We run car-body lines where robots lay beads and shots of one-component structural adhesive, and our own workshop repairs the equipment.
We need a servo-driven dosing head that a robot carries on its wrist.

1. Volume: 300 heads a year.
2. Output: at least 25 cm³ per charge and 15 cm³/s, at up to 300 bar. Shot volume must hold within 1%.
3. Material: filled, heat-curing adhesive, held at 60 °C. None may sit and age in the head. Overpressure and overheating must be stopped even if the controls fail.
4. Clean ends: no more than 0.05 cm³ of adhesive beyond the shut-off. A shut head must stay shut at 300 bar if air and power are lost.
5. Access: the nozzle must reach 110 mm into a channel 25 mm wide, and take a 250 N sideways knock.
6. Size: at most 780 mm high, 320 mm wide and 310 mm deep, without its hoses and cables. Mass at most 22 kg, with whatever joins it to the robot.
7. Connections: robot flange ISO 9409-1-100-6-M8 with 63 mm pilot; material hose with 24° cone, size 16 S; 5 bar air in an 8 mm tube; 24 V signals; 230 V heating; M23 motor leads. Amplifier and heater controllers are in our cabinet.
8. Life: 3 million full charges at 150 bar before the drive is overhauled.
9. Repair: leaks must show from outside before they do damage. Parts that wear must be replaceable singly. A head that is taken off and put back must bring its nozzle within 0.5 mm of its old place.

The maker should have CNC milling, turning and grinding, sheet-metal work and assembly, with suppliers for castings, mouldings, springs, heat treatment, plating and anodising, and standard drive, air and electrical parts.

**Design reasoning**

**What the brief fixes**

1. The hard cases are 300 bar throughout the wetted path, 15 cm³/s, and 3 million charges at 150 bar. Height and nozzle access decide the layout.

**Metering the adhesive**

2. A gear pump would dose without refilling, but fillers wear its clearances and the volume drifts. A plunger displaces a volume set by its diameter and travel. One chamber covers 25 cm³; a second would repeat the drive and valves.
3. The plunger is 25 mm with 60 mm stroke: 491 mm² × 60 = 29.5 cm³. At 300 bar it needs 30 × 491 = 14.7 kN. A 32 mm plunger needs only 31 mm of stroke, but 12.1 kN at 150 bar; the 27 kN screw would then last (27/12.1)³ million turns / 6.2 = 1.8 million charges, too few. A 20 mm plunger needs 80 mm of stroke, and chamber, window and barrel would each grow by 20 mm.
4. Adhesive enters through four holes just below the plunger seal and sweeps down the 2 mm gap between the plunger and its 29 mm chamber. The oldest leaves first.

**Driving 14.7 kN inside 780 mm**

5. An in-line motor loses on height: the bearing block ends at 649 mm and the geared motor is 201 mm long, so the head would reach 850 mm before any coupling. The motor therefore hangs beside the screw, joined by a belt on top.
6. The 25 × 5 screw needs 14.7 kN × 5 mm / (2π × 0.9) = 13 N·m. The 5:1 gearbox and 30:40 pulleys give 6.67:1, so the motor gives 1.95 N·m, about 2.1 with losses, against 2.4 rated. At 37 mm/s it turns at 2,960 of 3,200 rpm and delivers 18 cm³/s.
7. At 2.1 N·m from the motor the belt pulls 2.1 N·m × 5 / 23.9 mm = 440 N; its teeth bear 690 N. The case slides to tighten it.
8. Thrust runs through the screw's shoulder, a collar and two 7304 B bearings into the bearing block's web. Two bronze sliders stop the ram turning. Rubber buffers stand 2 mm beyond each end of the stroke.

**Holding 300 bar**

9. A 316 sleeve forms the chamber. Its 5.5 mm wall sees 30 × (20² + 14.5²)/(20² − 14.5²) = 96 MPa along the chamber; the thinner wall round the seal is to be tested. The body round it is 7075, because its inlet passage is wetted.
10. Four M8 screws hold the foot and four the gland. The foot's carry 30 × π/4 × (33² + 44² − 42²)/4 = 7.4 kN each, against about 17 kN of preload at 25 N·m. A dowel clocks each joint, since the nozzle stands 97 mm off the axis.
11. A rupture disc in the foot opens at 380 bar, below the 400 bar rating of seals and sensor. A shut inlet parts the hose from it, so a second disc of the same kind lies in the inlet block. Body and outlet block each have a heater, a Pt100 and an 85 °C cut-out, wired into the coil circuit of the heaters' contactor.

**Shutting at the tip**

12. A valve in the block would leave more than 3 cm³ in the lance's 6 mm bore. The outlet needle therefore runs down the lance to a carbide seat in the nozzle. Beyond it lie 4 mm of 2 mm bore and the seat's own bore: about 0.023 cm³.
13. Air cylinders lift both 3 mm needles; springs hold them shut. At the outlet 128 N faces 30 × π/4 × (3² − 2.4²) = 76 N. At the inlet 283 N faces 30 × π/4 × 3² = 212 N; a spring of 241 N would have only 29 N in hand, little more than its tolerance.
14. The lance is 18 mm across and the nozzle 19 mm. A 250 N knock bends the lance with 57 MPa below its head (250 × 128 / 566).

**Finding leaks and changing parts**

15. Oil between paired seals stands open to pale plastic cups, one for the plunger and two for each needle. Adhesive past a seal shows there.
16. A window in the frame shows the coupling and gives access to the four screws that hold the head to its adapter plate. The plate stays on the robot. A round hole and a slot take the head's two dowels.

**Making 300 sets a year**

- Frame, barrel, gland and foot: 6061, milled and anodised. Castings would need patterns and still need every bore and face machined.
- Body, valve blocks and ram: 7075. The first two are milled, the ram is turned.
- Plunger, needles and nozzle: 420, hardened and ground where they run or seat.
- Guide bush, needle bushes and sliders: bronze.
- Thrust head, spring keepers, inlet holder and lance collar: 42CrMo4, bought hardened and tempered.
- Covers and lids: laser-cut 5052. The pane is routed polycarbonate.
- Bought: geared motor with brake and absolute encoder, screw, bearings, belt, pulleys, cylinders, solenoid valves, seals, carbide seats, heaters, sensors, connectors and fittings.

**Lines and wiring**

- Four 6 mm air tubes run down the right side in straps. Motor and feedback cables rise from two M23 plugs at the front.
- A wall in the junction box parts 230 V from 24 V. One brass bar earths box, lid and heaters.
- On an emergency stop the brake drops and the normally open valves shut both needles by air. Below 4 bar an air switch on the upper manifold trips the same stop; its cable runs straight to the cabinet.

**Assembly and service**

1. Put sleeve, jacket and foot under the body; add guide bush, gland and bottom plate from above.
2. Insert the plunger, then coupling nut and thrust head; raise the side plates.
3. Build ram, screw, bearings, barrel and top plate as one unit; lower it, tighten the coupling and close the back.
4. Add motor, belt case, pulleys and belt.
5. Bolt on the air valves, both needle valves and the junction box; connect the lines.
6. Fix the head to its adapter through the window, then fit the pane.

Before any wetted part is loosened, the hose must be shut off and the pressure let out of hose and chamber. The nozzle unscrews by its 16 mm flats. Each needle valve comes off with four M5 screws.

**Check against the brief**

| Need | Verdict |
|---|---|
| 25 cm³, 15 cm³/s | Charge met, 29.5 cm³; drive gives 18 cm³/s, but flow of the real adhesive through the 2 mm nozzle is to be tested |
| 300 bar | Drive met as a peak load, with 150 bar as the steady one; pressure fatigue of body, foot and valve blocks to be tested |
| 1% volume | To be tested |
| 60 °C, no ageing | Missed in an idle lance: unheated, its tip cools to about 20 + 40 / cosh 1.8 = 33 °C. It needs a thin heater with its own temperature probe and cut-out, to be worked out inside the 25 mm channel. Elsewhere to be tested; jacket and foot have no heater of their own |
| Independent protection | Provided in part: 380 bar discs for the chamber and for the hose side of a shut inlet, 85 °C cut-outs that need a contactor in the cabinet; to be tested |
| 0.05 cm³ beyond shut-off | Met, 0.023 |
| Stays shut without air | By calculation the springs hold, with 128 − 76 = 52 N in hand at the outlet and 283 − 212 = 71 N at the inlet; at the disc's 380 bar the inlet would keep only 283 − 269 = 14 N, less than its spring's tolerance; to be tested. Lifted, the inlet spring leaves its cylinder 570 − 444 = 126 N and its coils 14.2 − 12.8 = 1.4 mm, but its wire bears 970 MPa; the life of that wire is to be tested |
| 110 mm into 25 mm | Met, 122 mm to the lowest sensor plug; 19 mm wide, to be checked again with the lance heater on |
| 250 N knock | Lance 57 MPa, against about 205 at which 316 yields; its clamped joint to be tested |
| 780 × 320 × 310 mm | Met, 713 × 285 × 275 |
| 22 kg | Estimated 16.9 kg with adapter; lines and screws may bring it near 19 kg; to be weighed |
| Connections | Met with six M8 on 100 mm, 63 mm pilot, 16 S hose elbow, 8 mm air elbow, 24 V and 230 V connectors and two M23 plugs, for the two present heaters; the lance heater needs two more pins in the heater connector and a third controller in the cabinet |
| 3 million charges | Screw (27/7.4)³ million / 12 = 4.0 million for the dosing turns alone. Refilling adds 12 turns under the hose's pressure; 3 million then allow (27³/36 − 7.4³)^⅓ = 5.2 kN, or 106 bar, there. The buyer's supply pressure is to be asked; above that the screw must be larger. Bearings, gearbox and belt to be tested |
| Leaks, single parts | Cups show a leak past a sliding seal, how early is to be tested; the sleeve's two lower O-rings leak unseen into the jacket, which needs a weep hole; seals, bushes and needles change singly, but a worn carbide seat is pressed in and goes with its nozzle or inlet seat. Will the buyer accept these as single parts? |
| Nozzle within 0.5 mm | Met sideways, 0.02 + 0.04 × 361/113 = 0.15 mm of dowel play; fore and aft it needs clean faces and is to be tested |

Weak spots, still open:
- The outlet spring keeps a shut needle shut, but cannot close an open one against full pressure without air: 174 N against 212 N. The air switch then stops the drive; the spring seats the needle once the pressure is down to 128 / 7.07 = 18 N/mm², less friction. If the buyer cannot allow adhesive to run out until then, the outlet needs a stronger spring and a larger cylinder.
- At low pressure the outlet's air has only 206 − 174 = 32 N left for seal friction at full lift, and none at 4.2 bar, before the air switch trips. The friction is to be measured; a larger cylinder would give more in hand.
- The lance collar holds 7.6 kN at 300 bar. At 2.5 N·m its four M4 screws press with about 3.4 kN each and bend it midway between them with 3.4 × (0.71 × 15.5 − 0.64 × 10.5) = 14.6 N·m. Being 8 mm thick, its 6.9 mm wide rim bears 6 × 14,600 / (6.9 × 8²) = 198 MPa; at 6 mm it would bear 353. The screws must be tightened crosswise to 2.5 N·m and no more, since the lance's 3 mm head yields before a screw breaks.
- Sensor plugs stand up to 23 mm behind the robot's flange plane, below the flange; the wrist must clear them, which is to be checked on the buyer's drawing of it.

The model below still lacks the lance heater with its probe and cut-out, and the jacket's weep hole. They must be in it before release.

design.py (build123d, millimetres) builds the pieces and their assembly, and ends with product, the parts list, where each made piece names the folder of its shop programs. Its other words: bodies: what moves as one, the first standing still; joins: how the copies of a body hold; joints: a tree, each at 0 in the pose drawn; stops: copies that meet at the end of a range; couples: gears, screws, belts and cables; springs: their two ends; cables: drawn only; order: each copy with the way it comes from, and how far; show: about six seconds of the product at work; stands: false if it is held, hung or bolted down; mounted: what a wall, door or bench holds; part_of: the larger machine; yearly: how many are made in a year; spec: the ratings, loads, sizes and flows of such a product; drives: what moves each axis; tools: tool points with their payload; unit: two parts of one bought reducer or screw; tolerances: datums, sizes and fits that matter, by piece. Part 1 of 4:

FILE: design.py
"""Servo dosing head for one-component adhesive, carried on a robot's wrist.

A geared servo motor turns a ball screw through a toothed belt. The screw's ram drives a plunger into a heated chamber,
between an inlet needle valve on the right and an outlet needle valve in front, whose seat is at the tip of the lance.
z is up from the nozzle's tip, the plunger runs on x = y = 0, and the window faces -y.
"""

from functools import cache
from math import asin, cos, pi, radians, sin, tan
from typing import NamedTuple

from build123d import *


RIGHT, LEFT, BACK, FRONT, UP, DOWN = (1, 0, 0), (-1, 0, 0), (0, 1, 0), (0, -1, 0), (0, 0, 1), (0, 0, -1)
LOW, HIGH = (Align.CENTER, Align.CENTER, Align.MIN), (Align.CENTER, Align.CENTER, Align.MAX)
EDGE, CORNER = 0.5, 1  # chamfers of edges and lead-ins, and of a block's upright corners
SLIP = 0.04  # play of a spigot in its H7 bore
TIGHT, EASY = -0.02, 0.02  # on the size of a dowel's hole: where it is pressed in, and where it locates
RAMP, MOUTH = 20, 0.75  # lead-in of each edge that an O-ring passes: its angle, and its height at a bore's mouth
HARD_COAT = 0.04  # by which hard anodising thickens a round; seats, wetted bores, threads and earth points are masked
END_PLAY = 0.2  # of a stack of inserts in its bore, so that the bolted faces close
POINT, JIG_POINT = 140, 118  # angles of the drills' points
PITCH = {3: 0.5, 4: 0.7, 5: 0.8, 6: 1, 8: 1.25, 10: 1.5}
CLEARANCE = {3: 3.4, 4: 4.5, 5: 5.5, 6: 6.6, 8: 9}
CAP_HEAD = {3: (5.5, 2.5), 4: (7, 3), 5: (8.5, 4), 6: (10, 5), 8: (13, 6)}  # ISO 4762: head, key
BUTTON_HEAD = {3: (5.7, 1.65, 2), 4: (7.6, 2.2, 2.5), 5: (9.5, 2.75, 3)}  # ISO 7380: head, height, key
WASHER = (8.4, 16, 1.6)  # ISO 7089, 300 HV, under the M8 screws of the pressure column and the adapter
G18, G18_PITCH = 9.73, 0.907  # pipe thread G1/8


class Holes(NamedTuple):
    """Like holes whose mouths `at` lie in a face that looks along `way`."""
    kind: str  # drill, flat (flat-bottomed), tap, ream or bore
    at: list
    way: tuple
    d: float
    depth: float
    through: bool = False
    pitch: float = 0
    head: tuple = ()  # counterbore: diameter, depth
    point: float = POINT
    ramp: float = 0  # height of a bore's lead-in for O-rings

    @property
    def core(self):
        """Diameter and depth of the drilled hole under a thread or a reamed length."""
        if self.kind == "tap":
            return round((self.d - self.pitch) * 20) / 20, self.depth + (0 if self.through else 3 * self.pitch)
        return round(self.d - 0.2, 1), self.depth + (0 if self.through else 1)


class Pockets(NamedTuple):
    """Pockets (x, y, width, height) that save weight, in a face whose z looks out of the piece."""
    face: Plane
    spots: list
    radius: float
    depth: float

    @property
    def sketch(self):
        with BuildSketch() as pockets:
            for x, y, width, height in self.spots:
                with Locations((x, y)):
                    RectangleRounded(width, height, self.radius)
        return pockets.sketch


def top_face(z):
    return Plane.XY.offset(z)


UNDERSIDE = Plane((0, 0, 0), x_dir=RIGHT, z_dir=DOWN)


def tapped(at, way, d, depth, pitch=None, **more):
    return Holes("tap", at, way, d, depth, pitch=pitch or PITCH[d], **more)


def cleared(at, way, screw, thick, sunk=0):
    """Through holes for a cap screw, counterbored `sunk` deep."""
    return Holes("drill", at, way, CLEARANCE[screw], thick, True, head=(CAP_HEAD[screw][0] + 1, sunk) if sunk else ())


def washered(at, way, thick):
    """Through holes for an M8 cap screw that is sunk with its washer."""
    return cleared(at, way, 8, thick)._replace(head=(WASHER[1] + 1, 8 + WASHER[2]))


def ramp_length(height):
    return height / tan(radians(RAMP))


def on_z(z, spots):
    return [(x, y, z) for x, y in spots]


def corners(x, y):
    return [(x, y), (-x, y), (-x, -y), (x, -y)]


def circle(d, angles):
    return [(d / 2 * cos(radians(a)), d / 2 * sin(radians(a))) for a in angles]


def steps(*rows, inside=False):
    """Turned outline (diameter, z) through lengths (diameter, from, to, chamfer); every corner that stands out is chamfered."""
    way, points = -1 if inside else 1, []
    for k, (d, z0, z1, *edge) in enumerate(rows):
        c = edge[0] if edge else EDGE
        low, high = (c and (not 0 <= n < len(rows) or way * (d - rows[n][0]) > 2 * c) for n in (k - 1, k + 1))
        points += [(d - 2 * way * c, z0), (d, z0 + c)] if low else [(d, z0)]
        points += [(d, z1 - c), (d - 2 * way * c, z1)] if high else [(d, z1)]
    return points


# ---- Levels above the nozzle's tip
OUTLET_Z, FOOT_Z, JACKET_Z, BODY_Z, INLET_Z, GLAND_Z, FRAME_Z = 143, 168, 209, 256, 297, 324, 352
SIDE_Z, TOP_Z, BARREL_Z, BEARING_Z, CASE_Z, LID_Z = 370, 465, 483, 604, 649, 674
LANCE_Y = -97

# ---- Travel
STROKE, OVERRUN = 60, 2  # plunger, and its run on to a buffer at each end
LIFT = 3  # of both needles

# ---- Window frame
FRAME_W, FRAME_FRONT, FRAME_BACK = 120, -50, 55
PLATE_T, BACK_T = SIDE_Z - FRAME_Z, 12
SIDE_H, SIDE_X, SIDE_BACK = TOP_Z - SIDE_Z, (FRAME_W - PLATE_T) / 2, FRAME_BACK - BACK_T
SIDE_SCREW_Y, SIDE_DOWEL_Y, SIDE_HOLLOW_Y = (-38, 18), 6, (-24, -8)
FRAME_SCREWS = [(x, y) for x in (-SIDE_X, SIDE_X) for y in SIDE_SCREW_Y]
FRAME_DOWELS = [(x, SIDE_DOWEL_Y) for x in (-SIDE_X, SIDE_X)]
GLAND_SCREWS, GLAND_PILOT = corners(30, 30), 50
GLAND_DOWEL, JACKET_DOWEL = [(-33, 46)], [(12, 25)]  # they clock each joint of the column that carries the nozzle
BARREL_SCREWS, BARREL_DOWELS = corners(27, 36), [(15, 38), (-15, -38)]
FLANGE_SCREWS, FLANGE_PILOT = circle(57, range(45, 360, 90)), 48
BUFFER_D, BUFFER_BORE, BUFFER_T, BUFFER_SEAT = 60, 48, 4, 2  # squeezed flush, a buffer is still the only thing that the ram meets
PANE_W, PANE_H, PANE_T, PANE_LOW_X, PANE_HIGH_X = 118, 129, 3, 19, 39.5
DOWEL_DEPTH = 8
ADAPTER_SCREWS = [(s * x, z) for x, z in ((23, 20), (32.5, -31.5)) for s in (-1, 1)]  # driven through the window, with the pane off
PLATE_SPAN = TOP_Z - FRAME_Z  # between the middles of the top and bottom plates
BACK_SCREW_Z = (12, SIDE_H - 12)
BOX_SCREWS = [(y, z) for y in (-36, 29) for z in (402, 433)]
REAR_HOLES = dict(adapter_dowel=Holes("ream", [(0, FRAME_BACK, PLATE_T / 2)], BACK, 6 + TIGHT, DOWEL_DEPTH))
SIDE_POCKETS = [(x, -14, 12, 28) for x in (-SIDE_X, SIDE_X)]  # under the ends of the side plates
BOTTOM_POCKETS, TOP_POCKETS = ([Pockets(face, [(x, way * y, w, h) for x, y, w, h in SIDE_POCKETS], 5.5, 14)]
    for face, way in ((top_face(PLATE_T), 1), (UNDERSIDE, -1)))
BOTTOM_HOLES = dict(
    pilot=Holes("bore", [(0, 0, PLATE_T)], UP, GLAND_PILOT, PLATE_T, True),
    gland=washered(on_z(PLATE_T, GLAND_SCREWS), UP, PLATE_T),
    gland_dowel=Holes("ream", on_z(0, GLAND_DOWEL), DOWN, 5 + TIGHT, DOWEL_DEPTH),
    sides=cleared(on_z(0, FRAME_SCREWS), DOWN, 8, PLATE_T, 8.5),
    dowels=Holes("ream", on_z(PLATE_T, FRAME_DOWELS), UP, 6 + TIGHT, DOWEL_DEPTH),
    pane=tapped([(x, FRAME_FRONT, PLATE_T / 2) for x in (-PANE_LOW_X, PANE_LOW_X)], FRONT, 6, 10), **REAR_HOLES)
TOP_HOLES = dict(
    pilot=Holes("bore", [(0, 0, 0)], DOWN, FLANGE_PILOT, PLATE_T, True),
    buffer=Holes("flat", [(0, 0, PLATE_T)], UP, BUFFER_D + 0.2, BUFFER_SEAT),
    sides=cleared(on_z(PLATE_T, FRAME_SCREWS), UP, 8, PLATE_T, 8.5),
    barrel=cleared(on_z(0, BARREL_SCREWS), DOWN, 6, PLATE_T, 6.5),
    flange=tapped(on_z(0, FLANGE_SCREWS), DOWN, 4, 10),
    dowels=Holes("ream", on_z(0, FRAME_DOWELS), DOWN, 6 + TIGHT, DOWEL_DEPTH),
    barrel_dowels=Holes("ream", on_z(PLATE_T, BARREL_DOWELS), UP, 5 + EASY, DOWEL_DEPTH + 1),
    pane=tapped([(x, FRAME_FRONT, PLATE_T / 2) for x in (-PANE_HIGH_X, PANE_HIGH_X)], FRONT, 6, 10), **REAR_HOLES)
SIDE_HOLES = dict(
    top=tapped([(0, y, SIDE_H) for y in SIDE_SCREW_Y], UP, 8, 18),
    bottom=tapped([(0, y, 0) for y in SIDE_SCREW_Y], DOWN, 8, 18),
    top_dowel=Holes("ream", [(0, SIDE_DOWEL_Y, SIDE_H)], UP, 6 + EASY, DOWEL_DEPTH + 1),
    bottom_dowel=Holes("ream", [(0, SIDE_DOWEL_Y, 0)], DOWN, 6 + EASY, DOWEL_DEPTH + 1),
    hollows=Holes("drill", [(0, y, SIDE_H) for y in SIDE_HOLLOW_Y], UP, 14, SIDE_H, True),
    back=tapped([(0, SIDE_BACK, z) for z in BACK_SCREW_Z], BACK, 6, 13),
    box=tapped([(-PLATE_T / 2, y, z - SIDE_Z) for y, z in BOX_SCREWS], LEFT, 5, 11))
BACK_H = SIDE_H - 0.4  # slips in between the top and bottom plates
BACK_POCKETS = [Pockets(top_face(BACK_T), [(0, 36.5, 84, 15), (0, -5.5, 84, 33), (0, -34, 44, 18)], 6.5, 9)]
BACK_HOLES = dict(
    screws=cleared([(x, z - SIDE_H / 2, BACK_T) for x in (-SIDE_X, SIDE_X) for z in BACK_SCREW_Z], UP, 6, BACK_T, 6.5),
    adapter=cleared(on_z(0, ADAPTER_SCREWS), DOWN, 8, BACK_T))
PANE_HOLES = dict(screws=cleared(on_z(PANE_T, [(s * x, y) for x, y in ((PANE_LOW_X, -PLATE_SPAN / 2), (PANE_HIGH_X, PLATE_SPAN / 2))
    for s in (-1, 1)]), UP, 6, PANE_T))
WINDOW_Z = (FRAME_Z + BARREL_Z) / 2

# ---- Robot adapter; it stays on the robot, which brings it to the head. Its back is a tool flange ISO 9409-1-100-6-M8
ADAPTER_T, ADAPTER_W, ADAPTER_EAR, ADAPTER_WAIST = 20, 162, 28, 43
ADAPTER_H = BARREL_Z - FRAME_Z
ADAPTER_SPIGOT, ADAPTER_SPIGOT_H, ADAPTER_PCD = 63 - SLIP, 5, 100
ADAPTER_POCKETS = [
    Pockets(UNDERSIDE, [(s * x, y, w, h) for x, y, w, h in ((46.5, -48, 21, 28), (48.5, 37, 17, 52)) for s in (-1, 1)]
        + [(0, y, 28, 23) for y in (-37.5, 37.5)], 6.5, 16),
    Pockets(top_face(ADAPTER_T), [(x, 48, 17, 29) for x in (-69, 69)], 6.5, 16)]
ADAPTER_HOLES = dict(
    middle=Holes("flat", [(0, 0, ADAPTER_T + ADAPTER_SPIGOT_H)], UP, 45, ADAPTER_T + ADAPTER_SPIGOT_H, True),
    robot=cleared(on_z(0, circle(ADAPTER_PCD, range(0, 360, 60))), DOWN, 8, ADAPTER_T, 9),
    robot_dowel=Holes("ream", on_z(ADAPTER_T, circle(ADAPTER_PCD, [30])), UP, 8, 10),
    head=tapped(on_z(0, ADAPTER_SCREWS), DOWN, 8, 13.5),
    dowel=Holes("ream", [(0, -PLATE_SPAN / 2, 0)], DOWN, 6 + EASY, DOWEL_DEPTH + 1))

# ---- Ball screw 25 x 5 with its bearings
# The long nut has seven turns of balls, 27 kN: four million full strokes at the steady 7.4 kN, half a million at 300 bar.
SCREW_D, LEAD, JOURNAL = 25, 5, 20
BEARING_SEAT = JOURNAL + 0.01  # k5
SCREW_Z, SHOULDER_Z, SCREW_THREAD_Z, SCREW_TOP_Z = 476, 608, 665, 672.5
NUT_D, NUT_L, NUT_FLANGE, NUT_FLANGE_T, NUT_FLAT = 40, 60, 62, 11, 27.5
NUT_SCREWS = circle(51, (0, 45, 135, 180, 225, 315))
NUT_HOLES = dict(
    screws=cleared(on_z(NUT_FLANGE_T, NUT_SCREWS), UP, 5, NUT_FLANGE_T, 5),  # their heads lie flush, so that the whole flange meets the buffer
    nipple=Holes("flat", [(0, NUT_FLAT, NUT_FLANGE_T / 2)], BACK, 6, 6),
    grease=Holes("drill", [(0, NUT_FLAT, NUT_FLANGE_T / 2)], BACK, 2, NUT_FLAT - SCREW_D / 2, True))
NUT_Z = BEARING_Z - BUFFER_T + BUFFER_SEAT - OVERRUN - NUT_FLANGE_T
# Two sealed angular contact bearings 7304 B stand back to back. The lock nut clamps pulley, inner rings and collar against the screw's
# shoulder; the cap, which the barrel backs, holds the outer rings against the block's web through a shim.
COLLAR_T, ABUTMENT, RACE_D, RACE_SPLIT, RACE_H, WEB_BORE = 4, 30, 52, 34, 15, 44
RACE_Z = SHOULDER_Z + COLLAR_T
WEB_Z = RACE_Z + 2 * RACE_H
COLLAR_OUT, COLLAR_IN = steps((ABUTMENT, 0, COLLAR_T)), steps((JOURNAL + SLIP, 0, COLLAR_T, 0.3), inside=True)
SHIM_BORE, SHIM_T = 42, 0.3  # DIN 988, picked at assembly so that the cap stands 0 to 0.05 out of the block
CAP_D, CAP_T, CAP_L = 68, 4, RACE_Z - SHIM_T - BEARING_Z
CAP_OUT = steps((CAP_D, 0, CAP_T, 0.3), (RACE_D - SLIP, CAP_T, CAP_L))
CAP_IN = steps((BUFFER_D + 0.2, 0, BUFFER_SEAT, 0), (WEB_BORE, BUFFER_SEAT, CAP_L), inside=True)
LOCKNUT_D, LOCKNUT_T, LOCKNUT_SLOT = 32, 6, 4  # KM 4
TAB_WASHER_D, TAB_WASHER_T, TAB_DEPTH = 36, 1, 1.5  # MB 4

# ---- Belt stage AT5
# At 300 bar the belt pulls 440 N; fourteen teeth in mesh bear 690 N at full speed.
BELT_PITCH, BELT_TEETH, BELT_W, BELT_Z = 5, 75, 16, 664
SMALL_TEETH, LARGE_TEETH, GEAR_RATIO = 30, 40, 5
BELT_BACK, BELT_LAND, BELT_TOOTH = 0.89, 0.61, ((1.25, 1.2), (1.81, 0))
MOTOR_Y = -99.7  # centre distance of that belt on those pulleys
SCREW_KEY, GEAR_KEY = (6, 20, 3.5, 654), (5, 14, 3, 661)  # DIN 6885 A: width, length, depth in the shaft, level
PULLEY_Z, PULLEY_FLANGE, GEAR_JOURNAL, GEAR_SHAFT_D, GEAR_SHAFT_TOP, END_WASHER = 653, 51, 20, 16, 669, (5.3, 20, 1.5)

# ---- Geared servo motor
MOTOR_W, MOTOR_NOTCH, MOTOR_CORNER = 72, 23.8, 6
GEAR_L, MOTOR_L, MOTOR_CAP, MOTOR_FLANGE_T, MOTOR_PILOT = 49, 193, 8, 6, 50
MOTOR_SCREWS = circle(80, range(45, 360, 90))
COVER_HEADS = corners(17, 29)
PLUG_X, PLUG_Y, SOCKET_Z, PLUG_Z, PLUG_D = 15, -164, 468, 490, 26
SOCKET_OUT, SOCKET_UP = PLUG_Y - MOTOR_Y + MOTOR_W / 2, PLUG_Z - SOCKET_Z
POWER_PLUG, SIGNAL_PLUG = (70, 11), (52, 8.5)  # length, cable

# ---- Barrel, bearing block and belt case
BARREL_W, BARREL_D, BARREL_BORE = MOTOR_W, 90, 64
BARREL_H, BEARING_H, CASE_H = BEARING_Z - BARREL_Z, CASE_Z - BEARING_Z, LID_Z - CASE_Z
SLIDER_W, SLIDER_L, SLIDER_T, SLIDER_Z, SLIDER_Y, SLIDER_PITCH = 12, 26, 13.5, 566, 28.5, 14
SLOT_L, SLOT_Z, SLOT_DEPTH = SLIDER_L + STROKE + 2 * (OVERRUN + BUFFER_T - BUFFER_SEAT + 1), SLIDER_Z - STROKE / 2 - BARREL_Z, 15
COVER_W, COVER_L, COVER_T, COVER_SCREWS = 30, 104, 1.5, corners(11, 36)  # the slots are packed with grease under them
PLATE_SCREW_Y, PLATE_SCREW_Z = (-28, 28), (548, 628)  # of the valve plate
CASE_SCREWS, CASE_SLIDE, CASE_FLOOR = corners(15, 36), 1, 6  # a lever behind the gearbox slides the case to tighten the belt
CASE_ROOM, CASE_BAY, CASE_HUB = (33.5, 27), (42, 42.5), 35  # radii round the pulleys; bay of the rear screws
LID_T, LID_SCREWS = 2, [(x, y) for r, y in ((29, 38), (17, MOTOR_Y - 30)) for x in (-r, r)]
BARREL_POCKETS = [Pockets(Plane((0, way[1] * BARREL_D / 2, BARREL_H / 2), x_dir=UP, z_dir=way), [(0, y, 76, 16) for y in (-25, 25)], 6.5, 13)
    for way in (FRONT, BACK)]
BEARING_POCKETS = [Pockets(Plane((way[0] * BARREL_W / 2, 0, BEARING_H / 2), x_dir=BACK, z_dir=way), [(0, 2 * way[0], 40, 33)], 6.5, 6)
    for way in (RIGHT, LEFT)] + [Pockets(Plane((0, way[1] * BARREL_D / 2, BEARING_H / 2), x_dir=RIGHT, z_dir=way), [(0, 0, 19, 31)], 6.5, 14)
    for way in (FRONT, BACK)]
BARREL_HOLES = dict(
    bore=Holes("flat", [(0, 0, BARREL_H)], UP, BARREL_BORE, BARREL_H, True),
    top=tapped(on_z(BARREL_H, BARREL_SCREWS), UP, 6, 16),
    bottom=tapped(on_z(0, BARREL_SCREWS), DOWN, 6, 16),
    top_dowels=Holes("ream", on_z(BARREL_H, BARREL_DOWELS), UP, 5 + TIGHT, DOWEL_DEPTH),
    bottom_dowels=Holes("ream", on_z(0, BARREL_DOWELS), DOWN, 5 + TIGHT, DOWEL_DEPTH),
    front=tapped([(x, -BARREL_D / 2, SLOT_Z + z) for x, z in COVER_SCREWS], FRONT, 3, 8),
    back=tapped([(x, BARREL_D / 2, SLOT_Z + z) for x, z in COVER_SCREWS], BACK, 3, 8),
    # with the ram drawn back, the nut's grease nipple stands behind this port
    grease=tapped([(0, BARREL_D / 2, NUT_Z + NUT_FLANGE_T / 2 - BARREL_Z)], BACK, 10, (BARREL_D - BARREL_BORE) / 2 + 0.5, 1, through=True),
    plate=tapped([(BARREL_W / 2, y, PLATE_SCREW_Z[0] - BARREL_Z) for y in PLATE_SCREW_Y], RIGHT, 5, 11))
BEARING_HOLES = dict(
    web=Holes("flat", [(0, 0, BEARING_H)], UP, WEB_BORE, BEARING_H, True),
    cap=Holes("flat", [(0, 0, 0)], DOWN, CAP_D + 0.2, CAP_T),
    bearings=Holes("bore", [(0, 0, CAP_T)], DOWN, RACE_D, WEB_Z - BEARING_Z - CAP_T),
    barrel=cleared(on_z(BEARING_H, BARREL_SCREWS), UP, 6, BEARING_H, 9),
    case=tapped(on_z(BEARING_H, CASE_SCREWS), UP, 5, 12),
    dowels=Holes("ream", on_z(0, BARREL_DOWELS), DOWN, 5 + EASY, DOWEL_DEPTH + 1),
    plate=tapped([(BARREL_W / 2, y, PLATE_SCREW_Z[1] - BEARING_Z) for y in PLATE_SCREW_Y], RIGHT, 5, 11))
CASE_HOLES = dict(
    hub=Holes("flat", [(0, 0, CASE_FLOOR)], UP, CASE_HUB, CASE_FLOOR, True),
    pulley=Holes("flat", [(0, MOTOR_Y, CASE_FLOOR)], UP, PULLEY_FLANGE + 2, 2.5),
    pilot=Holes("bore", [(0, MOTOR_Y, 0)], DOWN, MOTOR_PILOT, 3.5, True),
    motor_rear=tapped([(x, MOTOR_Y + y, 0) for x, y in MOTOR_SCREWS if y > 0], DOWN, 5, CASE_FLOOR, through=True),  # under the belt
    motor_front=tapped([(x, MOTOR_Y + y, 0) for x, y in MOTOR_SCREWS if y < 0], DOWN, 5, 9),
    lid=tapped(on_z(CASE_H, LID_SCREWS), UP, 3, 7))
SLIDER_HOLES = dict(screws=cleared([(x, 0, SLIDER_T) for x in (-SLIDER_PITCH / 2, SLIDER_PITCH / 2)], UP, 4, SLIDER_T, 4.5))

# ---- Ram, guide flange, coupling and plunger
RAM_Z, RAM_D, RAM_THREAD, RAM_PITCH = 429, 35, 24, 1.5
RAM_L, RAM_NECK, RAM_FLOOR = NUT_Z - RAM_Z, 105, 40
RAM_HEAD = BARREL_Z + BUFFER_T - BUFFER_SEAT + OVERRUN + STROKE - RAM_Z
RAM_SEAT = RAM_L + NUT_FLANGE_T - NUT_L - 1
RAM_OUT = steps((RAM_THREAD, 0, 16.5, 1.2), (RAM_D - SLIP - HARD_COAT, 16.5, RAM_NECK, 1), (46.5, RAM_NECK, RAM_HEAD), (NUT_FLANGE, RAM_HEAD, RAM_L))
RAM_IN = [(0, RAM_FLOOR)] + steps((27, RAM_FLOOR, RAM_SEAT, 0), (NUT_D + 0.03, RAM_SEAT, RAM_L), inside=True)
RAM_RELIEF = (RAM_THREAD - 2.4, 13, 16.5)  # grooves are (root diameter, from, to)
RAM_HOLES = dict(
    nut=tapped(on_z(RAM_L, NUT_SCREWS), UP, 5, 12, point=JIG_POINT),
    **{name: tapped([(0, way[1] * SLIDER_Y, SLIDER_Z - RAM_Z + z) for z in (-SLIDER_PITCH / 2, SLIDER_PITCH / 2)], way, 4, SLIDER_Y - NUT_D / 2 + 0.5,
        through=True)
       for name, way in (("front", FRONT), ("back", BACK))})
FLANGE_D, FLANGE_T, BUSH_D, BUSH_L, BUSH_LIP, BUSH_PRESS = 68, 12, 39, 15, 1, 0.06
FLANGE_OUT = steps((FLANGE_D, 0, FLANGE_T), (FLANGE_PILOT - SLIP, FLANGE_T, BUSH_LIP + BUSH_L))
FLANGE_IN = steps((RAM_D + 1.5, 0, BUSH_LIP, 0.3), (BUSH_D, BUSH_LIP, BUSH_LIP + BUSH_L), inside=True)
FLANGE_HOLES = dict(screws=cleared(on_z(0, FLANGE_SCREWS), DOWN, 4, FLANGE_T, 4.5))
COUPLING_Z, COUPLING_L, COUPLING_AF, COUPLING_FLOOR = 409, 36, 30, 6
COUPLING_HOLES = dict(
    stem=Holes("drill", [(0, 0, COUPLING_L)], UP, 14.5, COUPLING_L, True),
    room=Holes("flat", [(0, 0, COUPLING_L)], UP, RAM_THREAD - RAM_PITCH, COUPLING_L - COUPLING_FLOOR),
    thread=tapped([(0, 0, COUPLING_L)], UP, RAM_THREAD, 19, RAM_PITCH))
HEAD_Z, HEAD_AF, STUD_D = COUPLING_Z + COUPLING_FLOOR, 18, 8  # thrust head
HEAD_L = RAM_Z - HEAD_Z
HEAD_HOLES = dict(thread=tapped([(0, 0, HEAD_L)], UP, STUD_D, HEAD_L, through=True))
PLUNGER_Z, PLUNGER_D, PLUNGER_L, STEM_D, STUD_L = 278, 25, 103, 13, 13
STEM_TOP = HEAD_Z - PLUNGER_Z
PLUNGER_OUT = [(PLUNGER_D - 2, 0), (PLUNGER_D - 0.02, 2.5)] + steps((PLUNGER_D - 0.02, 0, PLUNGER_L), (STEM_D, PLUNGER_L, STEM_TOP, 0),
    (STUD_D, STEM_TOP, STEM_TOP + STUD_L, 1))[2:]
PLUNGER_RELIEF = (6.2, STEM_TOP, STEM_TOP + 3)

# ---- Gland, body, jacket and foot, with the wetted column inside them
BODY_W, JACKET_W, FOOT_W, FOOT_D = 85, 60, 74, 70
FLARE_W, FLARE_R, FLARE_Z = 72, 10, 9.8  # the jacket blends into the foot
GLAND_H, BODY_H, JACKET_H, FOOT_H = FRAME_Z - GLAND_Z, GLAND_Z - BODY_Z, BODY_Z - JACKET_Z, JACKET_Z - FOOT_Z
# Every bore narrows behind its cross hole, so that no O-ring touches the hole's edge on its way in.
COLUMN_D, GUIDE_D, CHAMBER_D, SEAL_D, SEAL_H, PASSAGE, PORT_D = 44, 42, 29, 33, 5, 6, 16
SLEEVE_Z, GALLERY_Z, NARROW_Z, GUIDE_Z, GUIDE_TOP, WIPER_Z, WIPER_H, WIPER_PRESS = 200, 279, 282.8, 291, 309, 313.5, 4, 0.2
BIG_RING, GUIDE_RING, SPIGOT_RING, MID_RING, BUSH_RING, SMALL_RING = (40, 2.5), (38, 2.5), (15, 2), (13, 2), (11, 2), (9, 2)  # 90 Shore: bore, cord
# 300 bar pulls 7.4 kN on each tie screw and 6.4 kN on each gland screw; 25 N m tightens them to 17 kN, 125 MPa under their washers.
TIE_SCREWS, FEED_Z, FEED_SLOPE, SEAT_FLANGE, SEAT_PILOT = corners(21, 21), 186, 27, 24, 2.5
INLET_SCREWS, OUTLET_SCREWS, OUTLET_DOWELS = corners(19, 19), [(x, z) for x in (-30, 30) for z in (183, 201)], [(-15, 198), (15, 198)]
BODY_HEATER, HEATER_D = (31, 44), 8


def ring_groove(ring, z):
    """Groove for an O-ring whose middle lies at z."""
    return ring[0], round(z - 0.66 * ring[1], 2), round(z + 0.66 * ring[1], 2)


def heater_holes(mouth, way, depth, side, wall):
    """Reamed bore of a cartridge heater, and the thread for its set screw in the face that looks along `side`."""
    at = tuple(Vector(mouth) - Vector(way) * 6 + Vector(side) * (wall + HEATER_D / 2))
    return dict(heater=Holes("ream", [mouth], way, HEATER_D, depth), heater_screw=tapped([at], side, 4, wall + 0.6, through=True))


def cutout_hole(mouth, way, point=POINT):
    """Thread of a screw-in thermal cut-out."""
    return dict(cutout=tapped([mouth], way, 4, 7, point=point))


def probe_holes(mouth, way, point=POINT):
    """Port M8 x 1 and pocket of a Pt100 probe."""
    return dict(probe_port=tapped([mouth], way, 8, 10, 1, point=point), probe_pocket=Holes("drill", [mouth], way, 4.1, 19, point=point))


# The sleeve is the whole pressure chamber, from its spigot to the first plunger seal; adhesive enters through four holes under that seal
GUIDE_NOSE = 2  # the guide bush backs that seal with a nose inside its bore, so that the end play lies away from the seal's heel
SLEEVE_L, SLEEVE_SPIGOT, SLEEVE_FEED = GUIDE_Z + GUIDE_NOSE - END_PLAY - SLEEVE_Z, JACKET_Z - SLEEVE_Z, GALLERY_Z - SLEEVE_Z
SLEEVE_D, SLEEVE_FLOOR, SLEEVE_HEAD, SLEEVE_SEAL = 40, 12.5, 67, SLEEVE_L - GUIDE_NOSE - SEAL_H - 0.3
SLEEVE_OUT = steps((PORT_D - SLIP, 0, SLEEVE_SPIGOT), (SLEEVE_D, SLEEVE_SPIGOT, SLEEVE_HEAD), (COLUMN_D - SLIP, SLEEVE_HEAD, SLEEVE_FEED),
    (GUIDE_D - SLIP, SLEEVE_FEED, SLEEVE_L))
SLEEVE_IN = steps((PASSAGE, 0, SLEEVE_FLOOR, 0), (CHAMBER_D, SLEEVE_FLOOR, SLEEVE_SEAL, 0), (SEAL_D, SLEEVE_SEAL, SLEEVE_L), inside=True)
SLEEVE_RINGS, SLEEVE_GALLERY = ((MID_RING, 4.2), (BIG_RING, 72), (GUIDE_RING, 87.3)), (38, SLEEVE_FEED - 3, SLEEVE_FEED + 3)
SLEEVE_HOLES = {f"feed_{a}": Holes("drill", on_z(SLEEVE_FEED, circle(SLEEVE_GALLERY[0], [a])), (*circle(2, [a])[0], 0), 4.5, 5.5, True)
    for a in range(45, 360, 90)}
GUIDE_L, GUIDE_OIL = GUIDE_TOP - GUIDE_Z, 8
GUIDE_SEAL = GUIDE_L - SEAL_H - 0.5
GUIDE_OUT = steps((SEAL_D - SLIP, 0, GUIDE_NOSE, 0.1), (GUIDE_D - SLIP, GUIDE_NOSE, GUIDE_L))
GUIDE_IN = steps((PLUNGER_D + 0.04, 0, GUIDE_SEAL, 0.2), (SEAL_D, GUIDE_SEAL, GUIDE_L), inside=True)
GUIDE_RINGS = ((GUIDE_RING, 13.5),)
GUIDE_GALLERY, GUIDE_GROOVE = ((d, GUIDE_OIL - 1.5, GUIDE_OIL + 1.5) for d in (39, 27))  # lead the oil round the bush and round the plunger
GUIDE_HOLES = {name: Holes("drill", [(0, way[1] * GUIDE_GALLERY[0] / 2, GUIDE_OIL)], way, 2.5, 6.5, True) for name, way in (("front", FRONT), ("back", BACK))}
GLAND_SPIGOTS = ((GUIDE_D - SLIP, GLAND_Z - GUIDE_TOP), (GLAND_PILOT - SLIP, 3))  # below and above: diameter, length
GLAND_TOP = GLAND_H + GLAND_SPIGOTS[1][1]
FRONT_POCKET, REAR_POCKET = (0, -37.5, 44, 18), (0, 40, 44, 23)
GLAND_POCKETS = [Pockets(top_face(GLAND_H), [FRONT_POCKET, REAR_POCKET], 8.5, 25),
    Pockets(top_face(GLAND_H), [(x, 0, 10, 40) for x in (-34, 34)], 4.5, 24)]
BODY_POCKETS = [Pockets(top_face(BODY_H), [FRONT_POCKET], 8.5, 62), Pockets(top_face(BODY_H), [REAR_POCKET], 8.5, 16),
    Pockets(UNDERSIDE, [(-15, -41, 46, 20)], 8.5, 36)]
GLAND_HOLES = dict(
    plunger=Holes("flat", [(0, 0, GLAND_TOP)], UP, PLUNGER_D + 0.2, GLAND_TOP + GLAND_SPIGOTS[0][1], True),
    coupling=Holes("flat", [(0, 0, GLAND_TOP)], UP, 40, 11),
    wiper=Holes("bore", [(0, 0, GLAND_TOP)], UP, SEAL_D, GLAND_Z + GLAND_TOP - WIPER_Z),
    dowels=Holes("ream", on_z(GLAND_H, GLAND_DOWEL), UP, 5 + EASY, GLAND_H, True),
    screws=cleared(on_z(0, GLAND_SCREWS), DOWN, 8, GLAND_H))
BODY_OIL = GUIDE_Z + GUIDE_OIL - BODY_Z
BODY_HOLES = dict(
    column=Holes("bore", [(0, 0, 0)], DOWN, COLUMN_D, NARROW_Z - BODY_Z, ramp=MOUTH),
    guide=Holes("bore", [(0, 0, NARROW_Z - BODY_Z)], DOWN, GUIDE_D, GLAND_Z - NARROW_Z, True, ramp=(COLUMN_D - GUIDE_D) / 2),
    gland_dowel=Holes("ream", on_z(BODY_H, GLAND_DOWEL), UP, 5 + TIGHT, DOWEL_DEPTH),
    jacket_dowel=Holes("ream", on_z(0, JACKET_DOWEL), DOWN, 5 + TIGHT, DOWEL_DEPTH),
    gland=tapped(on_z(BODY_H, GLAND_SCREWS), UP, 8, 20),
    ties=tapped(on_z(0, TIE_SCREWS), DOWN, 8, 23),
    seat=Holes("bore", [(BODY_W / 2, 0, INLET_Z - BODY_Z)], RIGHT, SEAT_FLANGE, SEAT_PILOT),
    inlet=tapped([(BODY_W / 2, y, INLET_Z - BODY_Z + z) for y, z in INLET_SCREWS], RIGHT, 5, 14),
    passage=Holes("drill", [(BODY_W / 2 - SEAT_PILOT, 0, INLET_Z - BODY_Z)], (sin(pi / 4), 0, cos(pi / 4)), 5, 29, True),
    # the plunger's barrier oil stands open to a cup at the back, where a leak shows; it is bled at the plug on the left
    fill_port=tapped([(0, FRAME_BACK, BODY_OIL)], BACK, 8, 10, 1),
    fill=Holes("drill", [(0, FRAME_BACK, BODY_OIL)], BACK, 4, FRAME_BACK - GUIDE_D / 2 + 0.5, True),
    vent_port=tapped([(-BODY_W / 2, 0, BODY_OIL)], LEFT, 8, 10, 1),
    vent=Holes("drill", [(-BODY_W / 2, 0, BODY_OIL)], LEFT, 4, (BODY_W - GUIDE_D) / 2 + 0.5, True),
    **heater_holes((*BODY_HEATER, 0), DOWN, 60, BACK, FRAME_BACK - BODY_HEATER[1] - HEATER_D / 2),
    **probe_holes((18, FRAME_BACK, 22), BACK), **cutout_hole((21, FRAME_BACK, 40), BACK))
JACKET_HOLES = dict(
    sleeve=Holes("flat", [(0, 0, JACKET_H)], UP, SLEEVE_D + 0.2, JACKET_H, True),
    ties=cleared(on_z(JACKET_H, TIE_SCREWS), UP, 8, JACKET_H),
    dowels=Holes("ream", on_z(JACKET_H, JACKET_DOWEL), UP, 5 + EASY, JACKET_H, True))
FACE_SEAL = (SMALL_RING[0] + 2 * SMALL_RING[1], 1.5)  # recess of an O-ring between two faces
FOOT_HOLES = dict(
    sleeve=Holes("bore", [(0, 0, FOOT_H)], UP, PORT_D, SLEEVE_SPIGOT + 0.2, ramp=MOUTH),
    down=Holes("drill", [(0, 0, FOOT_H)], UP, PASSAGE, JACKET_Z - FEED_Z),
    ties=washered(on_z(0, TIE_SCREWS), DOWN, FOOT_H),
    jacket_dowel=Holes("ream", on_z(FOOT_H, JACKET_DOWEL), UP, 5 + TIGHT, DOWEL_DEPTH),
    # a rupture disc lies flush in the passage's floor; it vents downward at 380 bar, under the 400 of seals and sensor
    burst_port=tapped([(0, 0, 0)], DOWN, 10, 9, 1),
    burst=Holes("drill", [(0, 0, 0)], DOWN, PASSAGE, FEED_Z - FOOT_Z, True),
    forward=Holes("drill", [(0, -FOOT_D / 2, FEED_Z - FOOT_Z)], FRONT, PASSAGE, FOOT_D / 2 + 4, head=FACE_SEAL),
    dowels=Holes("ream", [(x, -FOOT_D / 2, z - FOOT_Z) for x, z in OUTLET_DOWELS], FRONT, 4 + TIGHT, 6),
    outlet=cleared([(x, FOOT_D / 2, z - FOOT_Z) for x, z in OUTLET_SCREWS], BACK, 5, FOOT_D, 10.5),  # sunk, so that the body's heater draws past them
    sensor_port=tapped([(0, FOOT_D / 2, FEED_Z - FOOT_Z)], BACK, 14, 13, 1.5),
    sensor=Holes("flat", [(0, FOOT_D / 2, FEED_Z - FOOT_Z)], BACK, 8, (FOOT_D - PASSAGE) / 2))


# ---- Needle valves: two sizes of one design, measured from the cylinder's face towards the seat
class Valve(NamedTuple):
    bore: float  # round the needle
    spring: tuple  # wire, outer diameter, active coils, free length
    piston: float  # air cylinder to ISO 21287
    side: float
    length: float
    screws: float
    rod: float
    rod_thread: int
    shoulder: float  # of the rod, drawn in
    port: tuple  # thread, pitch, depth
    port_at: tuple  # from the middle, and from each end

    @property
    def ports(self):
        """Air ports (x, z) of the cylinder: the one that opens the needle, and the one that shuts it."""
        x, z = self.port_at
        return (x, z), (-x, self.length - z)

    @property
    def rod_out(self):
        """With the needle shut; the piston then has 2 mm of its stroke left."""
        return self.shoulder + LIFT

    @property
    def holder(self):
        """Length of the needle's holder, without its stud."""
        return HOLDER_T - self.rod_out


# Air opens the needles with 206 N and 570 N; lifted, their springs press with 174 N and 444 N. Without air, the springs keep them shut:
# the outlet's has 128 N against the 76 N of 300 bar above its seat, the inlet's 283 N against the 212 N of 300 bar on both sides of it.
# Both work at every shot, millions of times, and are shot-peened; lifted, their wires bear 870 and 970 MPa. Their ends are ground flat,
# so that they then stand 3.7 and 1.4 mm clear of solid.
OUTLET = Valve(PASSAGE, (2.2, 20, 2.75, 25.5), 25, 39.5, 44, 26, 10, 6, 6, (5, PITCH[5], 5), (0, 6))
INLET = Valve(8, (3, 22, 2.25, 22.5), 40, 54.5, 50, 38, 12, 8, 7, (G18, G18_PITCH, 7), (8, 8.2))
CYLINDER_SINK = 5  # of the screws' heads in its rear face
# The holder is tightened against the flats of the bare rod; the spring then slips over it, and a slotted keeper hooks under its head.
HOLDER_T, HOLDER_AF, HOLDER_STUD, HOLDER_HEAD, HOLDER_NECK = 18, 12, 10, (13.2, 1), (8, 3.7)  # head, over its corners, and neck: diameter, end
KEEPER_D, KEEPER_RIM, KEEPER_HUB, KEEPER_T, KEEPER_PLAY = 21, 0.8, 14.6, 2.5, 0.2  # its hub centres the spring
KEEPER_OUT = steps((KEEPER_D, 0, KEEPER_RIM, 0), (KEEPER_HUB, KEEPER_RIM, KEEPER_T, 0))
SPRING_L = HOLDER_T - KEEPER_RIM
NEEDLE_D, NEEDLE_GRIP, NEEDLE_FLOAT = 3, 4.6, 0.3  # the needle floats in its holder, whose floor pushes it shut
PIN_Z, NEEDLE_EYE = 2.4, 1.9  # a spring pin through a wider hole draws it open
SPRING_PIN_D = 1.5  # nominal diameter: that of the drilled hole
SPRING_PIN_L = 8  # length
SPRING_PIN_WALL = 0.3  # wall thickness
SPRING_PIN_CHAMFER = 0.35  # length of the tapered ends
SPRING_PIN_SLOT = 0.18  # slot width, fitted
CARBIDE_D, CARBIDE_T, SEAT_BORE, SEAT_MOUTH = 5, 3, 2.4, 4  # lapped 90 degree seat
WEB_T, BUSH_T, CORE_T, CORE_END = 19, 23, 33, 49
NEEDLE_OIL, NEEDLE_FEED, LIP_D, LIP_H = 2.8, 6, 7, 2.8  # oil hole in the bush, feed hole in the core, lip seal
OIL_T, FEED_T = CORE_T - NEEDLE_OIL, CORE_END - NEEDLE_FEED
SPIGOT_D, NEEDLE_BUSH_D = PORT_D + 2, PORT_D - 2
VALVE_STEPS = ((SPIGOT_D, CORE_END - 9.2), (PORT_D, CORE_T - 3.4), (NEEDLE_BUSH_D, BUSH_T))  # diameter, end
NEEDLE_BUSH_L, CORE_L = CORE_T - BUSH_T, CORE_END - CORE_T
NEEDLE_BUSH_OUT = steps((PORT_D - SLIP, 0, 1.3, 0.3), (NEEDLE_BUSH_D - SLIP, 1.3, NEEDLE_BUSH_L, 0.3))
NEEDLE_BUSH_IN = steps((NEEDLE_D + 0.03, 0, NEEDLE_BUSH_L - 3, 0), (LIP_D, NEEDLE_BUSH_L - 3, NEEDLE_BUSH_L, 0.3), inside=True)
CORE_OUT = steps((SPIGOT_D - SLIP, 0, NEEDLE_FEED, 0.3), (PORT_D - SLIP, NEEDLE_FEED, CORE_L, 0.3))
NEEDLE_BUSH_RINGS, CORE_RINGS, CORE_GALLERY = ((BUSH_RING, 7.5),), ((MID_RING, 13.2),), (12, NEEDLE_FEED - 3.5, NEEDLE_FEED + 3.5)
NEEDLE_BUSH_HOLES = dict(oil=Holes("drill", [(0, NEEDLE_BUSH_D / 2, NEEDLE_OIL)], BACK, 1.5, NEEDLE_BUSH_D, True))
CORE_HOLES = dict(feed=Holes("drill", [(0, CORE_GALLERY[0] / 2, NEEDLE_FEED)], BACK, 5, CORE_GALLERY[0], True))
HOLDER_GROOVE = (HOLDER_NECK[0], HOLDER_HEAD[1], HOLDER_NECK[1])
HOLDER_HOLES = dict(
    socket=Holes("flat", [(0, 0, 0)], DOWN, NEEDLE_D + 2 * NEEDLE_FLOAT, NEEDLE_GRIP),
    pin=Holes("drill", [(0, HOLDER_NECK[0] / 2, PIN_Z)], BACK, SPRING_PIN_D, HOLDER_NECK[0], True))


def valve_bores(way, length):
    """The stepped bore of a valve block, whose mouth lies `length` from the cylinder."""
    starts = [0] + [length - t for _, t in VALVE_STEPS]
    return {f"valve_{k + 1}": Holes("bore", [tuple(Vector(way) * -start)], way, d, length - t - start, ramp=(VALVE_STEPS[k - 1][0] - d) / 2 if k else MOUTH)
            for k, ((d, t), start) in enumerate(zip(VALVE_STEPS, starts))}


def core_in(v):
    return steps((v.bore, 0, 10, 0), (NEEDLE_D + 0.3, 10, CORE_L - 3, 0), (LIP_D, CORE_L - 3, CORE_L, 0.3), inside=True)


def holder_stud(v):
    return [(v.rod_thread, v.holder)] + steps((v.rod_thread, v.holder, v.holder + HOLDER_STUD, 0.8))[2:]


def holder_relief(v):
    return v.rod_thread - 1.4 * PITCH[v.rod_thread], v.holder, v.holder + 2


# ---- Outlet block, lance and nozzle
OUTLET_W, OUTLET_FRONT, OUTLET_H, OUTLET_NOSE = FOOT_W, -28, 47, 8
OUTLET_BACK, OUTLET_SLOPE, LUG_T, LUG_H = -FOOT_D / 2 - LANCE_Y, 27, 17, 63
STEP_W, STEP_T, STEP_SCREWS, STEP_PILOT, SPRING_ROOM = 56, 11, corners(22.5, 22.5), 26, 22
OUTLET_FACE = OUTLET_H + STEP_T  # where the cylinder stands
LANCE_D, LANCE_HEAD, LANCE_HEAD_T, LANCE_Z, LANCE_THREAD, LANCE_PITCH = 18, 24, 3, 19, 14, 1
CLAMP_D, CLAMP_T, CLAMP_SCREWS = 38, 8, circle(31, range(45, 360, 90))  # the collar's screws are tightened crosswise to 2.5 N m
CLAMP_NIP = 0.2  # the lance's head stands this far out of the collar, which so bears on the head and never on the block
NOZZLE_L, NOZZLE_TIP, NOZZLE_CONE, NOZZLE_BORE, NOZZLE_SEAT, NOZZLE_SOCKET = 38, 4, 12, 2, 4, 12
NOZZLE_FLATS = (16, 8, 18)  # across, from, to
STAR_T = 4  # needle guide, shut in between nozzle and lance
STAR_HOLES = dict(ways=Holes("flat", on_z(STAR_T, circle(4.6, range(45, 360, 90))), UP, 2.5, STAR_T, True))
OUTLET_HEATER, PROBE_WAY = (-27, 36), (0, sin(pi / 4), -cos(pi / 4))
FEED_MOUTH, FEED_WAY = Vector(0, OUTLET_BACK, FEED_Z - OUTLET_Z), (0, cos(radians(FEED_SLOPE)), sin(radians(FEED_SLOPE)))
SPOT_D, SPOT_DEPTH = 8, 2.5  # the slanted passage starts on a spot face, inside the foot's O-ring
OUTLET_POCKETS = [Pockets(top_face(OUTLET_H), [(0, -20.5, 32, 10)], 4.5, 31), Pockets(top_face(OUTLET_H), [(x, 0, 10, 32) for x in (-20.5, 20.5)], 4.5, 14),
    Pockets(Plane((0, OUTLET_BACK, 0), x_dir=LEFT, z_dir=BACK), [(x, 39.5, 14, 18) for x in (-17, 17)], 4.5, 14)]
OUTLET_HOLES = dict(
    **valve_bores(DOWN, OUTLET_FACE),
    spring=Holes("flat", [(0, 0, OUTLET_H)], UP, SPRING_ROOM, WEB_T - STEP_T),
    pilot=Holes("bore", [(0, 0, OUTLET_H)], UP, STEP_PILOT, 2.5),
    needle=Holes("drill", [(0, 0, OUTLET_H)], UP, NEEDLE_D + 1, BUSH_T - STEP_T, True),
    step=tapped(on_z(OUTLET_H, STEP_SCREWS), UP, 5, 11),
    clamp=tapped(on_z(0, CLAMP_SCREWS), DOWN, 4, 10),
    guard=tapped([(x, -8, 0) for x in (-27, 27)], DOWN, 6, 12, head=(12, 1.5)),  # for a nozzle guard or a bead camera
    foot=tapped([(x, OUTLET_BACK, z - OUTLET_Z) for x, z in OUTLET_SCREWS], BACK, 5, 12),
    dowels=Holes("ream", [(x, OUTLET_BACK, z - OUTLET_Z) for x, z in OUTLET_DOWELS], BACK, 4 + EASY, 7),
    spot_face=Holes("flat", [tuple(FEED_MOUTH + Vector(FEED_WAY) * SPOT_DEPTH)], FEED_WAY, SPOT_D, 2 * SPOT_DEPTH),
    passage=Holes("drill", [tuple(FEED_MOUTH - Vector(FEED_WAY) * SPOT_DEPTH)], FEED_WAY, PASSAGE, 61, True),
    **{name: tapped([(way[0] * OUTLET_W / 2, 0, OUTLET_FACE - OIL_T)], way, 5, 6) for name, way in (("right_port", RIGHT), ("left_port", LEFT))},
    **{name: Holes("drill", [(way[0] * OUTLET_W / 2, 0, OUTLET_FACE - OIL_T)], way, 3, (OUTLET_W - PORT_D) / 2 + 0.5, True)
        for name, way in (("right_oil", RIGHT), ("left_oil", LEFT))},
    **heater_holes((*OUTLET_HEATER, OUTLET_H), UP, 35, LEFT, OUTLET_W / 2 + OUTLET_HEATER[0] - HEATER_D / 2),
    **probe_holes((14, OUTLET_BACK - 15, OUTLET_SLOPE - 15), PROBE_WAY, JIG_POINT),
    **cutout_hole((-14, OUTLET_BACK - 13, OUTLET_SLOPE - 13), PROBE_WAY, JIG_POINT))
STEP_SPIGOT = (STEP_PILOT - SLIP, 2)
STEP_HOLES = dict(
    spring=Holes("flat", [(0, 0, -STEP_SPIGOT[1])], DOWN, SPRING_ROOM, STEP_T + STEP_SPIGOT[1], True),
    cylinder=cleared(on_z(0, corners(OUTLET.screws / 2, OUTLET.screws / 2)), DOWN, 5, STEP_T, 5.5)._replace(d=5.2),  # close, to centre it
    block=cleared(on_z(STEP_T, STEP_SCREWS), UP, 5, STEP_T),
    weep=Holes("drill", [(0, STEP_W / 2, STEP_T / 2)], BACK, 3, (STEP_W - SPRING_ROOM) / 2 + 0.5, True))
LANCE_NECK, LANCE_TOP = NOZZLE_L - LANCE_Z, OUTLET_Z - LANCE_Z
LANCE_L = LANCE_TOP + OUTLET_FACE - CORE_END - END_PLAY
LANCE_OUT = steps((NOZZLE_SOCKET - SLIP, 0, 9), (LANCE_THREAD, 9, LANCE_NECK), (LANCE_D, LANCE_NECK, LANCE_TOP - LANCE_HEAD_T, 0.3),
                  (LANCE_HEAD, LANCE_TOP - LANCE_HEAD_T, LANCE_TOP, 0.3), (SPIGOT_D - SLIP, LANCE_TOP, LANCE_L))
LANCE_IN = steps((PASSAGE, 0, LANCE_L, 0), inside=True)
LANCE_RINGS, LANCE_RELIEF = ((SMALL_RING, 3.2), (SPIGOT_RING, LANCE_L - 4)), (LANCE_THREAD - 1.6, LANCE_NECK - 2, LANCE_NECK)
CLAMP_OUT = steps((CLAMP_D, 0, CLAMP_T))
CLAMP_LIP = CLAMP_T - LANCE_HEAD_T + CLAMP_NIP
CLAMP_IN = steps((LANCE_D + 0.1, 0, CLAMP_LIP, 0.2), (LANCE_HEAD + 0.2, CLAMP_LIP, CLAMP_T, 0.3), inside=True)
CLAMP_HOLES = dict(screws=cleared(on_z(0, CLAMP_SCREWS), DOWN, 4, CLAMP_T))
STAR_Z = LANCE_Z - STAR_T

NOZZLE_OUT = [(NOZZLE_TIP, 0), (LANCE_D, NOZZLE_CONE), (LANCE_D, NOZZLE_L - 5), (LANCE_D + 1, NOZZLE_L - 4), (LANCE_D + 1, NOZZLE_L - EDGE),
    (LANCE_D, NOZZLE_L)]


def carbide_pocket(z, below, above, fit=TIGHT):
    """Turned outline round a carbide seat that stands on z, between two bores."""
    d, top = CARBIDE_D + fit, z + CARBIDE_T
    return [(below, z), (d, z), (d, top), (above, top + (above - d) / 2 / tan(radians(POINT / 2)))]


NOZZLE_IN = [(NOZZLE_BORE, 0), *carbide_pocket(NOZZLE_SEAT, NOZZLE_BORE, PASSAGE), (PASSAGE, STAR_Z), (NOZZLE_SOCKET, STAR_Z), (NOZZLE_SOCKET, 24),
             (LANCE_THREAD - LANCE_PITCH, 24 + ramp_length(0.5)), (LANCE_THREAD - LANCE_PITCH, NOZZLE_L)]
NOZZLE_HOLES = dict(thread=tapped([(0, 0, NOZZLE_L)], UP, LANCE_THREAD, 11, LANCE_PITCH, through=True))
STAR_OUT, STAR_IN = steps((NOZZLE_SOCKET - SLIP, 0, STAR_T, 0.3)), steps((NEEDLE_D + 0.1, 0, STAR_T, 0), inside=True)

# ---- Inlet block and seat
INLET_L, INLET_W, INLET_LOW, INLET_TOP, INLET_HUMP, INLET_WINDOW = 62.5, 60, -30, 32, 47, 24
HOSE_TILT, HOSE_RISE, HOSE_THREAD = 30, 46, 18  # port M18 x 1.5, ISO 9974
HOSE_WAY = (sin(radians(HOSE_TILT)), 0, cos(radians(HOSE_TILT)))
HOSE_PORT = (INLET_L - FEED_T - PORT_D / 2 * tan(radians(HOSE_TILT)) + HOSE_RISE * HOSE_WAY[0], 0, HOSE_RISE * HOSE_WAY[2])
INLET_POCKETS = [Pockets(Plane((0, 0, 0), x_dir=FRONT, z_dir=LEFT), [(x, 0, 13, 26) for x in (-20.5, 20.5)], 5.5, 26),
    Pockets(Plane((0, 0, 0), x_dir=FRONT, z_dir=LEFT), [(0, 34.5, 52, 18)], 5.5, 13)]
BURST_SINK = -INLET_LOW - SPIGOT_D / 2 - (FEED_Z - FOOT_Z - PASSAGE / 2)  # so that the foot's rupture disc also lies flush here
INLET_HOLES = dict(
    # the hose side of the shut needle has a rupture disc of its own, in the floor of the valve's bore
    burst_port=tapped([(INLET_L - FEED_T, 0, INLET_LOW)], DOWN, 10, BURST_SINK + 9, 1, head=(22, BURST_SINK)),
    burst=Holes("drill", [(INLET_L - FEED_T, 0, INLET_LOW)], DOWN, PASSAGE, -INLET_LOW, True),
    **valve_bores(LEFT, INLET_L),
    needle=Holes("drill", [(INLET_L - WEB_T, 0, 0)], RIGHT, NEEDLE_D + 1, BUSH_T - WEB_T, True),
    screws=cleared([(INLET_L, y, z) for y, z in INLET_SCREWS], RIGHT, 5, INLET_L),
    hose_port=tapped([HOSE_PORT], HOSE_WAY, HOSE_THREAD, 15, 1.5, point=JIG_POINT),
    hose=Holes("drill", [HOSE_PORT], HOSE_WAY, PASSAGE, HOSE_RISE - 5, True),
    **{name: tapped([(INLET_L - OIL_T, way[1] * INLET_W / 2, 0)], way, 5, 6) for name, way in (("front_port", FRONT), ("back_port", BACK))},
    **{name: Holes("drill", [(INLET_L - OIL_T, way[1] * INLET_W / 2, 0)], way, 3, (INLET_W - PORT_D) / 2 + 0.5, True)
        for name, way in (("front_oil", FRONT), ("back_oil", BACK))})
SEAT_L, SEAT_WAY, SEAT_AT = INLET_L + SEAT_PILOT - CORE_END - END_PLAY, 4, 8.5  # the block holds its flange down on the face seal
SEAT_NIP = 0.04  # the flange stands this far out of the body's recess, so that the block clamps it
SEAT_FLANGE_T, SEAT_LAND = SEAT_PILOT + SEAT_NIP, (SEAT_FLANGE + SPIGOT_D) / 4  # its thickness, and the radius at which it is clamped
SEAT_PRESS = -0.03  # on the size of the carbide's pocket, out of which the chamber's pressure pushes it
SEAT_OUT, SEAT_RINGS = steps((SEAT_FLANGE - SLIP, 0, SEAT_FLANGE_T, 0.3), (SPIGOT_D - SLIP, SEAT_FLANGE_T, SEAT_L, 0.3)), ((SPIGOT_RING, 8),)
SEAT_IN = [(FACE_SEAL[0], 0), FACE_SEAL, (SEAT_WAY, FACE_SEAL[1]), *carbide_pocket(SEAT_AT, SEAT_WAY, INLET.bore, SEAT_PRESS), (INLET.bore, SEAT_L)]
CARBIDE_DEPTH = {OUTLET: OUTLET_Z + OUTLET_FACE - NOZZLE_SEAT, INLET: INLET_L + SEAT_PILOT - SEAT_AT}  # of each seat's underside


def needle_shank(v):
    """From the needle's tip to its holder."""
    return CARBIDE_DEPTH[v] - (CARBIDE_T - SEAT_MOUTH / 2) - (NEEDLE_D / 2 - 1) - HOLDER_T


def needle_out(v):
    top, c = needle_shank(v) + NEEDLE_GRIP, 0.3
    return [(NEEDLE_D - 2, 0), (NEEDLE_D, 1), (NEEDLE_D, top - c), (NEEDLE_D - 2 * c, top)]


def needle_holes(v):
    return dict(eye=Holes("drill", [(0, NEEDLE_D / 2, needle_shank(v) + PIN_Z)], BACK, NEEDLE_EYE, NEEDLE_D, True))


# ---- Push-in elbows and oil cups
TUBE_D, ELBOW_AXIS, ELBOW_REACH, TUBE_GRIP, COLLET_GRIP = 6, 12, 21, 14, 0.08
STEM_FREE, CUP_FITTING_L, CUP_D, CUP_L, CUP_THREAD, INSERT_D = 24, 22, 15, 33, 8, 9
OIL_STEM_L, OIL_STEM_WALL = STEM_FREE + 2 * TUBE_GRIP, 1
VENT_D, CUP_ELBOW_RISE = 4, 9
CUP_OUT = steps((CUP_D, 0, CUP_L))
CUP_HOLES = dict(
    room=Holes("drill", [(0, 0, 0)], DOWN, INSERT_D, CUP_L - 4),  # a brass insert is melted into its mouth
    vent=Holes("drill", [(0, 0, CUP_L)], UP, VENT_D, 3.5, True))  # filled through it; its plug passes air and holds the oil when the head is tilted

# ---- Valve plate, manifolds and solenoid valves
VALVE_PLATE_T, VALVE_PLATE_Y, VALVE_PLATE_H = 12, (-42, FRAME_BACK), 196
VALVE_PLATE_X, VALVE_PLATE_Z = BARREL_W / 2, BARREL_Z + 0.5
VALVE_PLATE_POCKETS = [Pockets(UNDERSIDE, [(6.5, -28.5, 85, 47), (23, -104.5, 52, 63), (-27, -104.5, 18, 63), (24, -172, 50, 38)], 8.5, 9)]
MANIFOLD_Z, MANIFOLD_T, MANIFOLD_Y, MANIFOLD_H = (537, 602), 30, (-36, 24), 50
MANIFOLD_SCREWS = [(-10.5, 6), (-10.5, MANIFOLD_H - 6)]
EXHAUST, SUPPLY = (17, -21), (20, 0)  # galleries
LINK_GRIP = 5  # the tube that joins both supply galleries reaches this far into each manifold
LINK_L = MANIFOLD_Z[1] - MANIFOLD_Z[0] - MANIFOLD_H + 2 * LINK_GRIP
SLICE_PITCH, SLICE_T, SOLENOID_T, SOLENOID_BACK, COIL_L = 17.5, 16, 24, 12, 40
SLICE_Z = (MANIFOLD_H / 2 - SLICE_PITCH / 2, MANIFOLD_H / 2 + SLICE_PITCH / 2)
SOLENOID_SCREW_Y, SOLENOID_PORT_Y, SPARE_X, SPARE_Y = (-31, 8), (-19, -4), 7.5, -10.5
VALVE_PLATE_HOLES = dict(
    screws=cleared([(y, z - VALVE_PLATE_Z, VALVE_PLATE_T) for z in PLATE_SCREW_Z for y in PLATE_SCREW_Y], UP, 5, VALVE_PLATE_T, 5.5),
    manifolds=tapped([(y, z0 + z - VALVE_PLATE_Z, VALVE_PLATE_T) for z0 in MANIFOLD_Z for y, z in MANIFOLD_SCREWS], UP, 4, VALVE_PLATE_T, through=True),
    clip=Holes("drill", [(-12, VALVE_PLATE_H - 11, VALVE_PLATE_T)], UP, 12, VALVE_PLATE_T, True))
MANIFOLD_POCKETS = [Pockets(Plane((0, 0, MANIFOLD_H / 2), x_dir=BACK, z_dir=LEFT), [(8, 0, 26, 43)], 6.5, 12)]
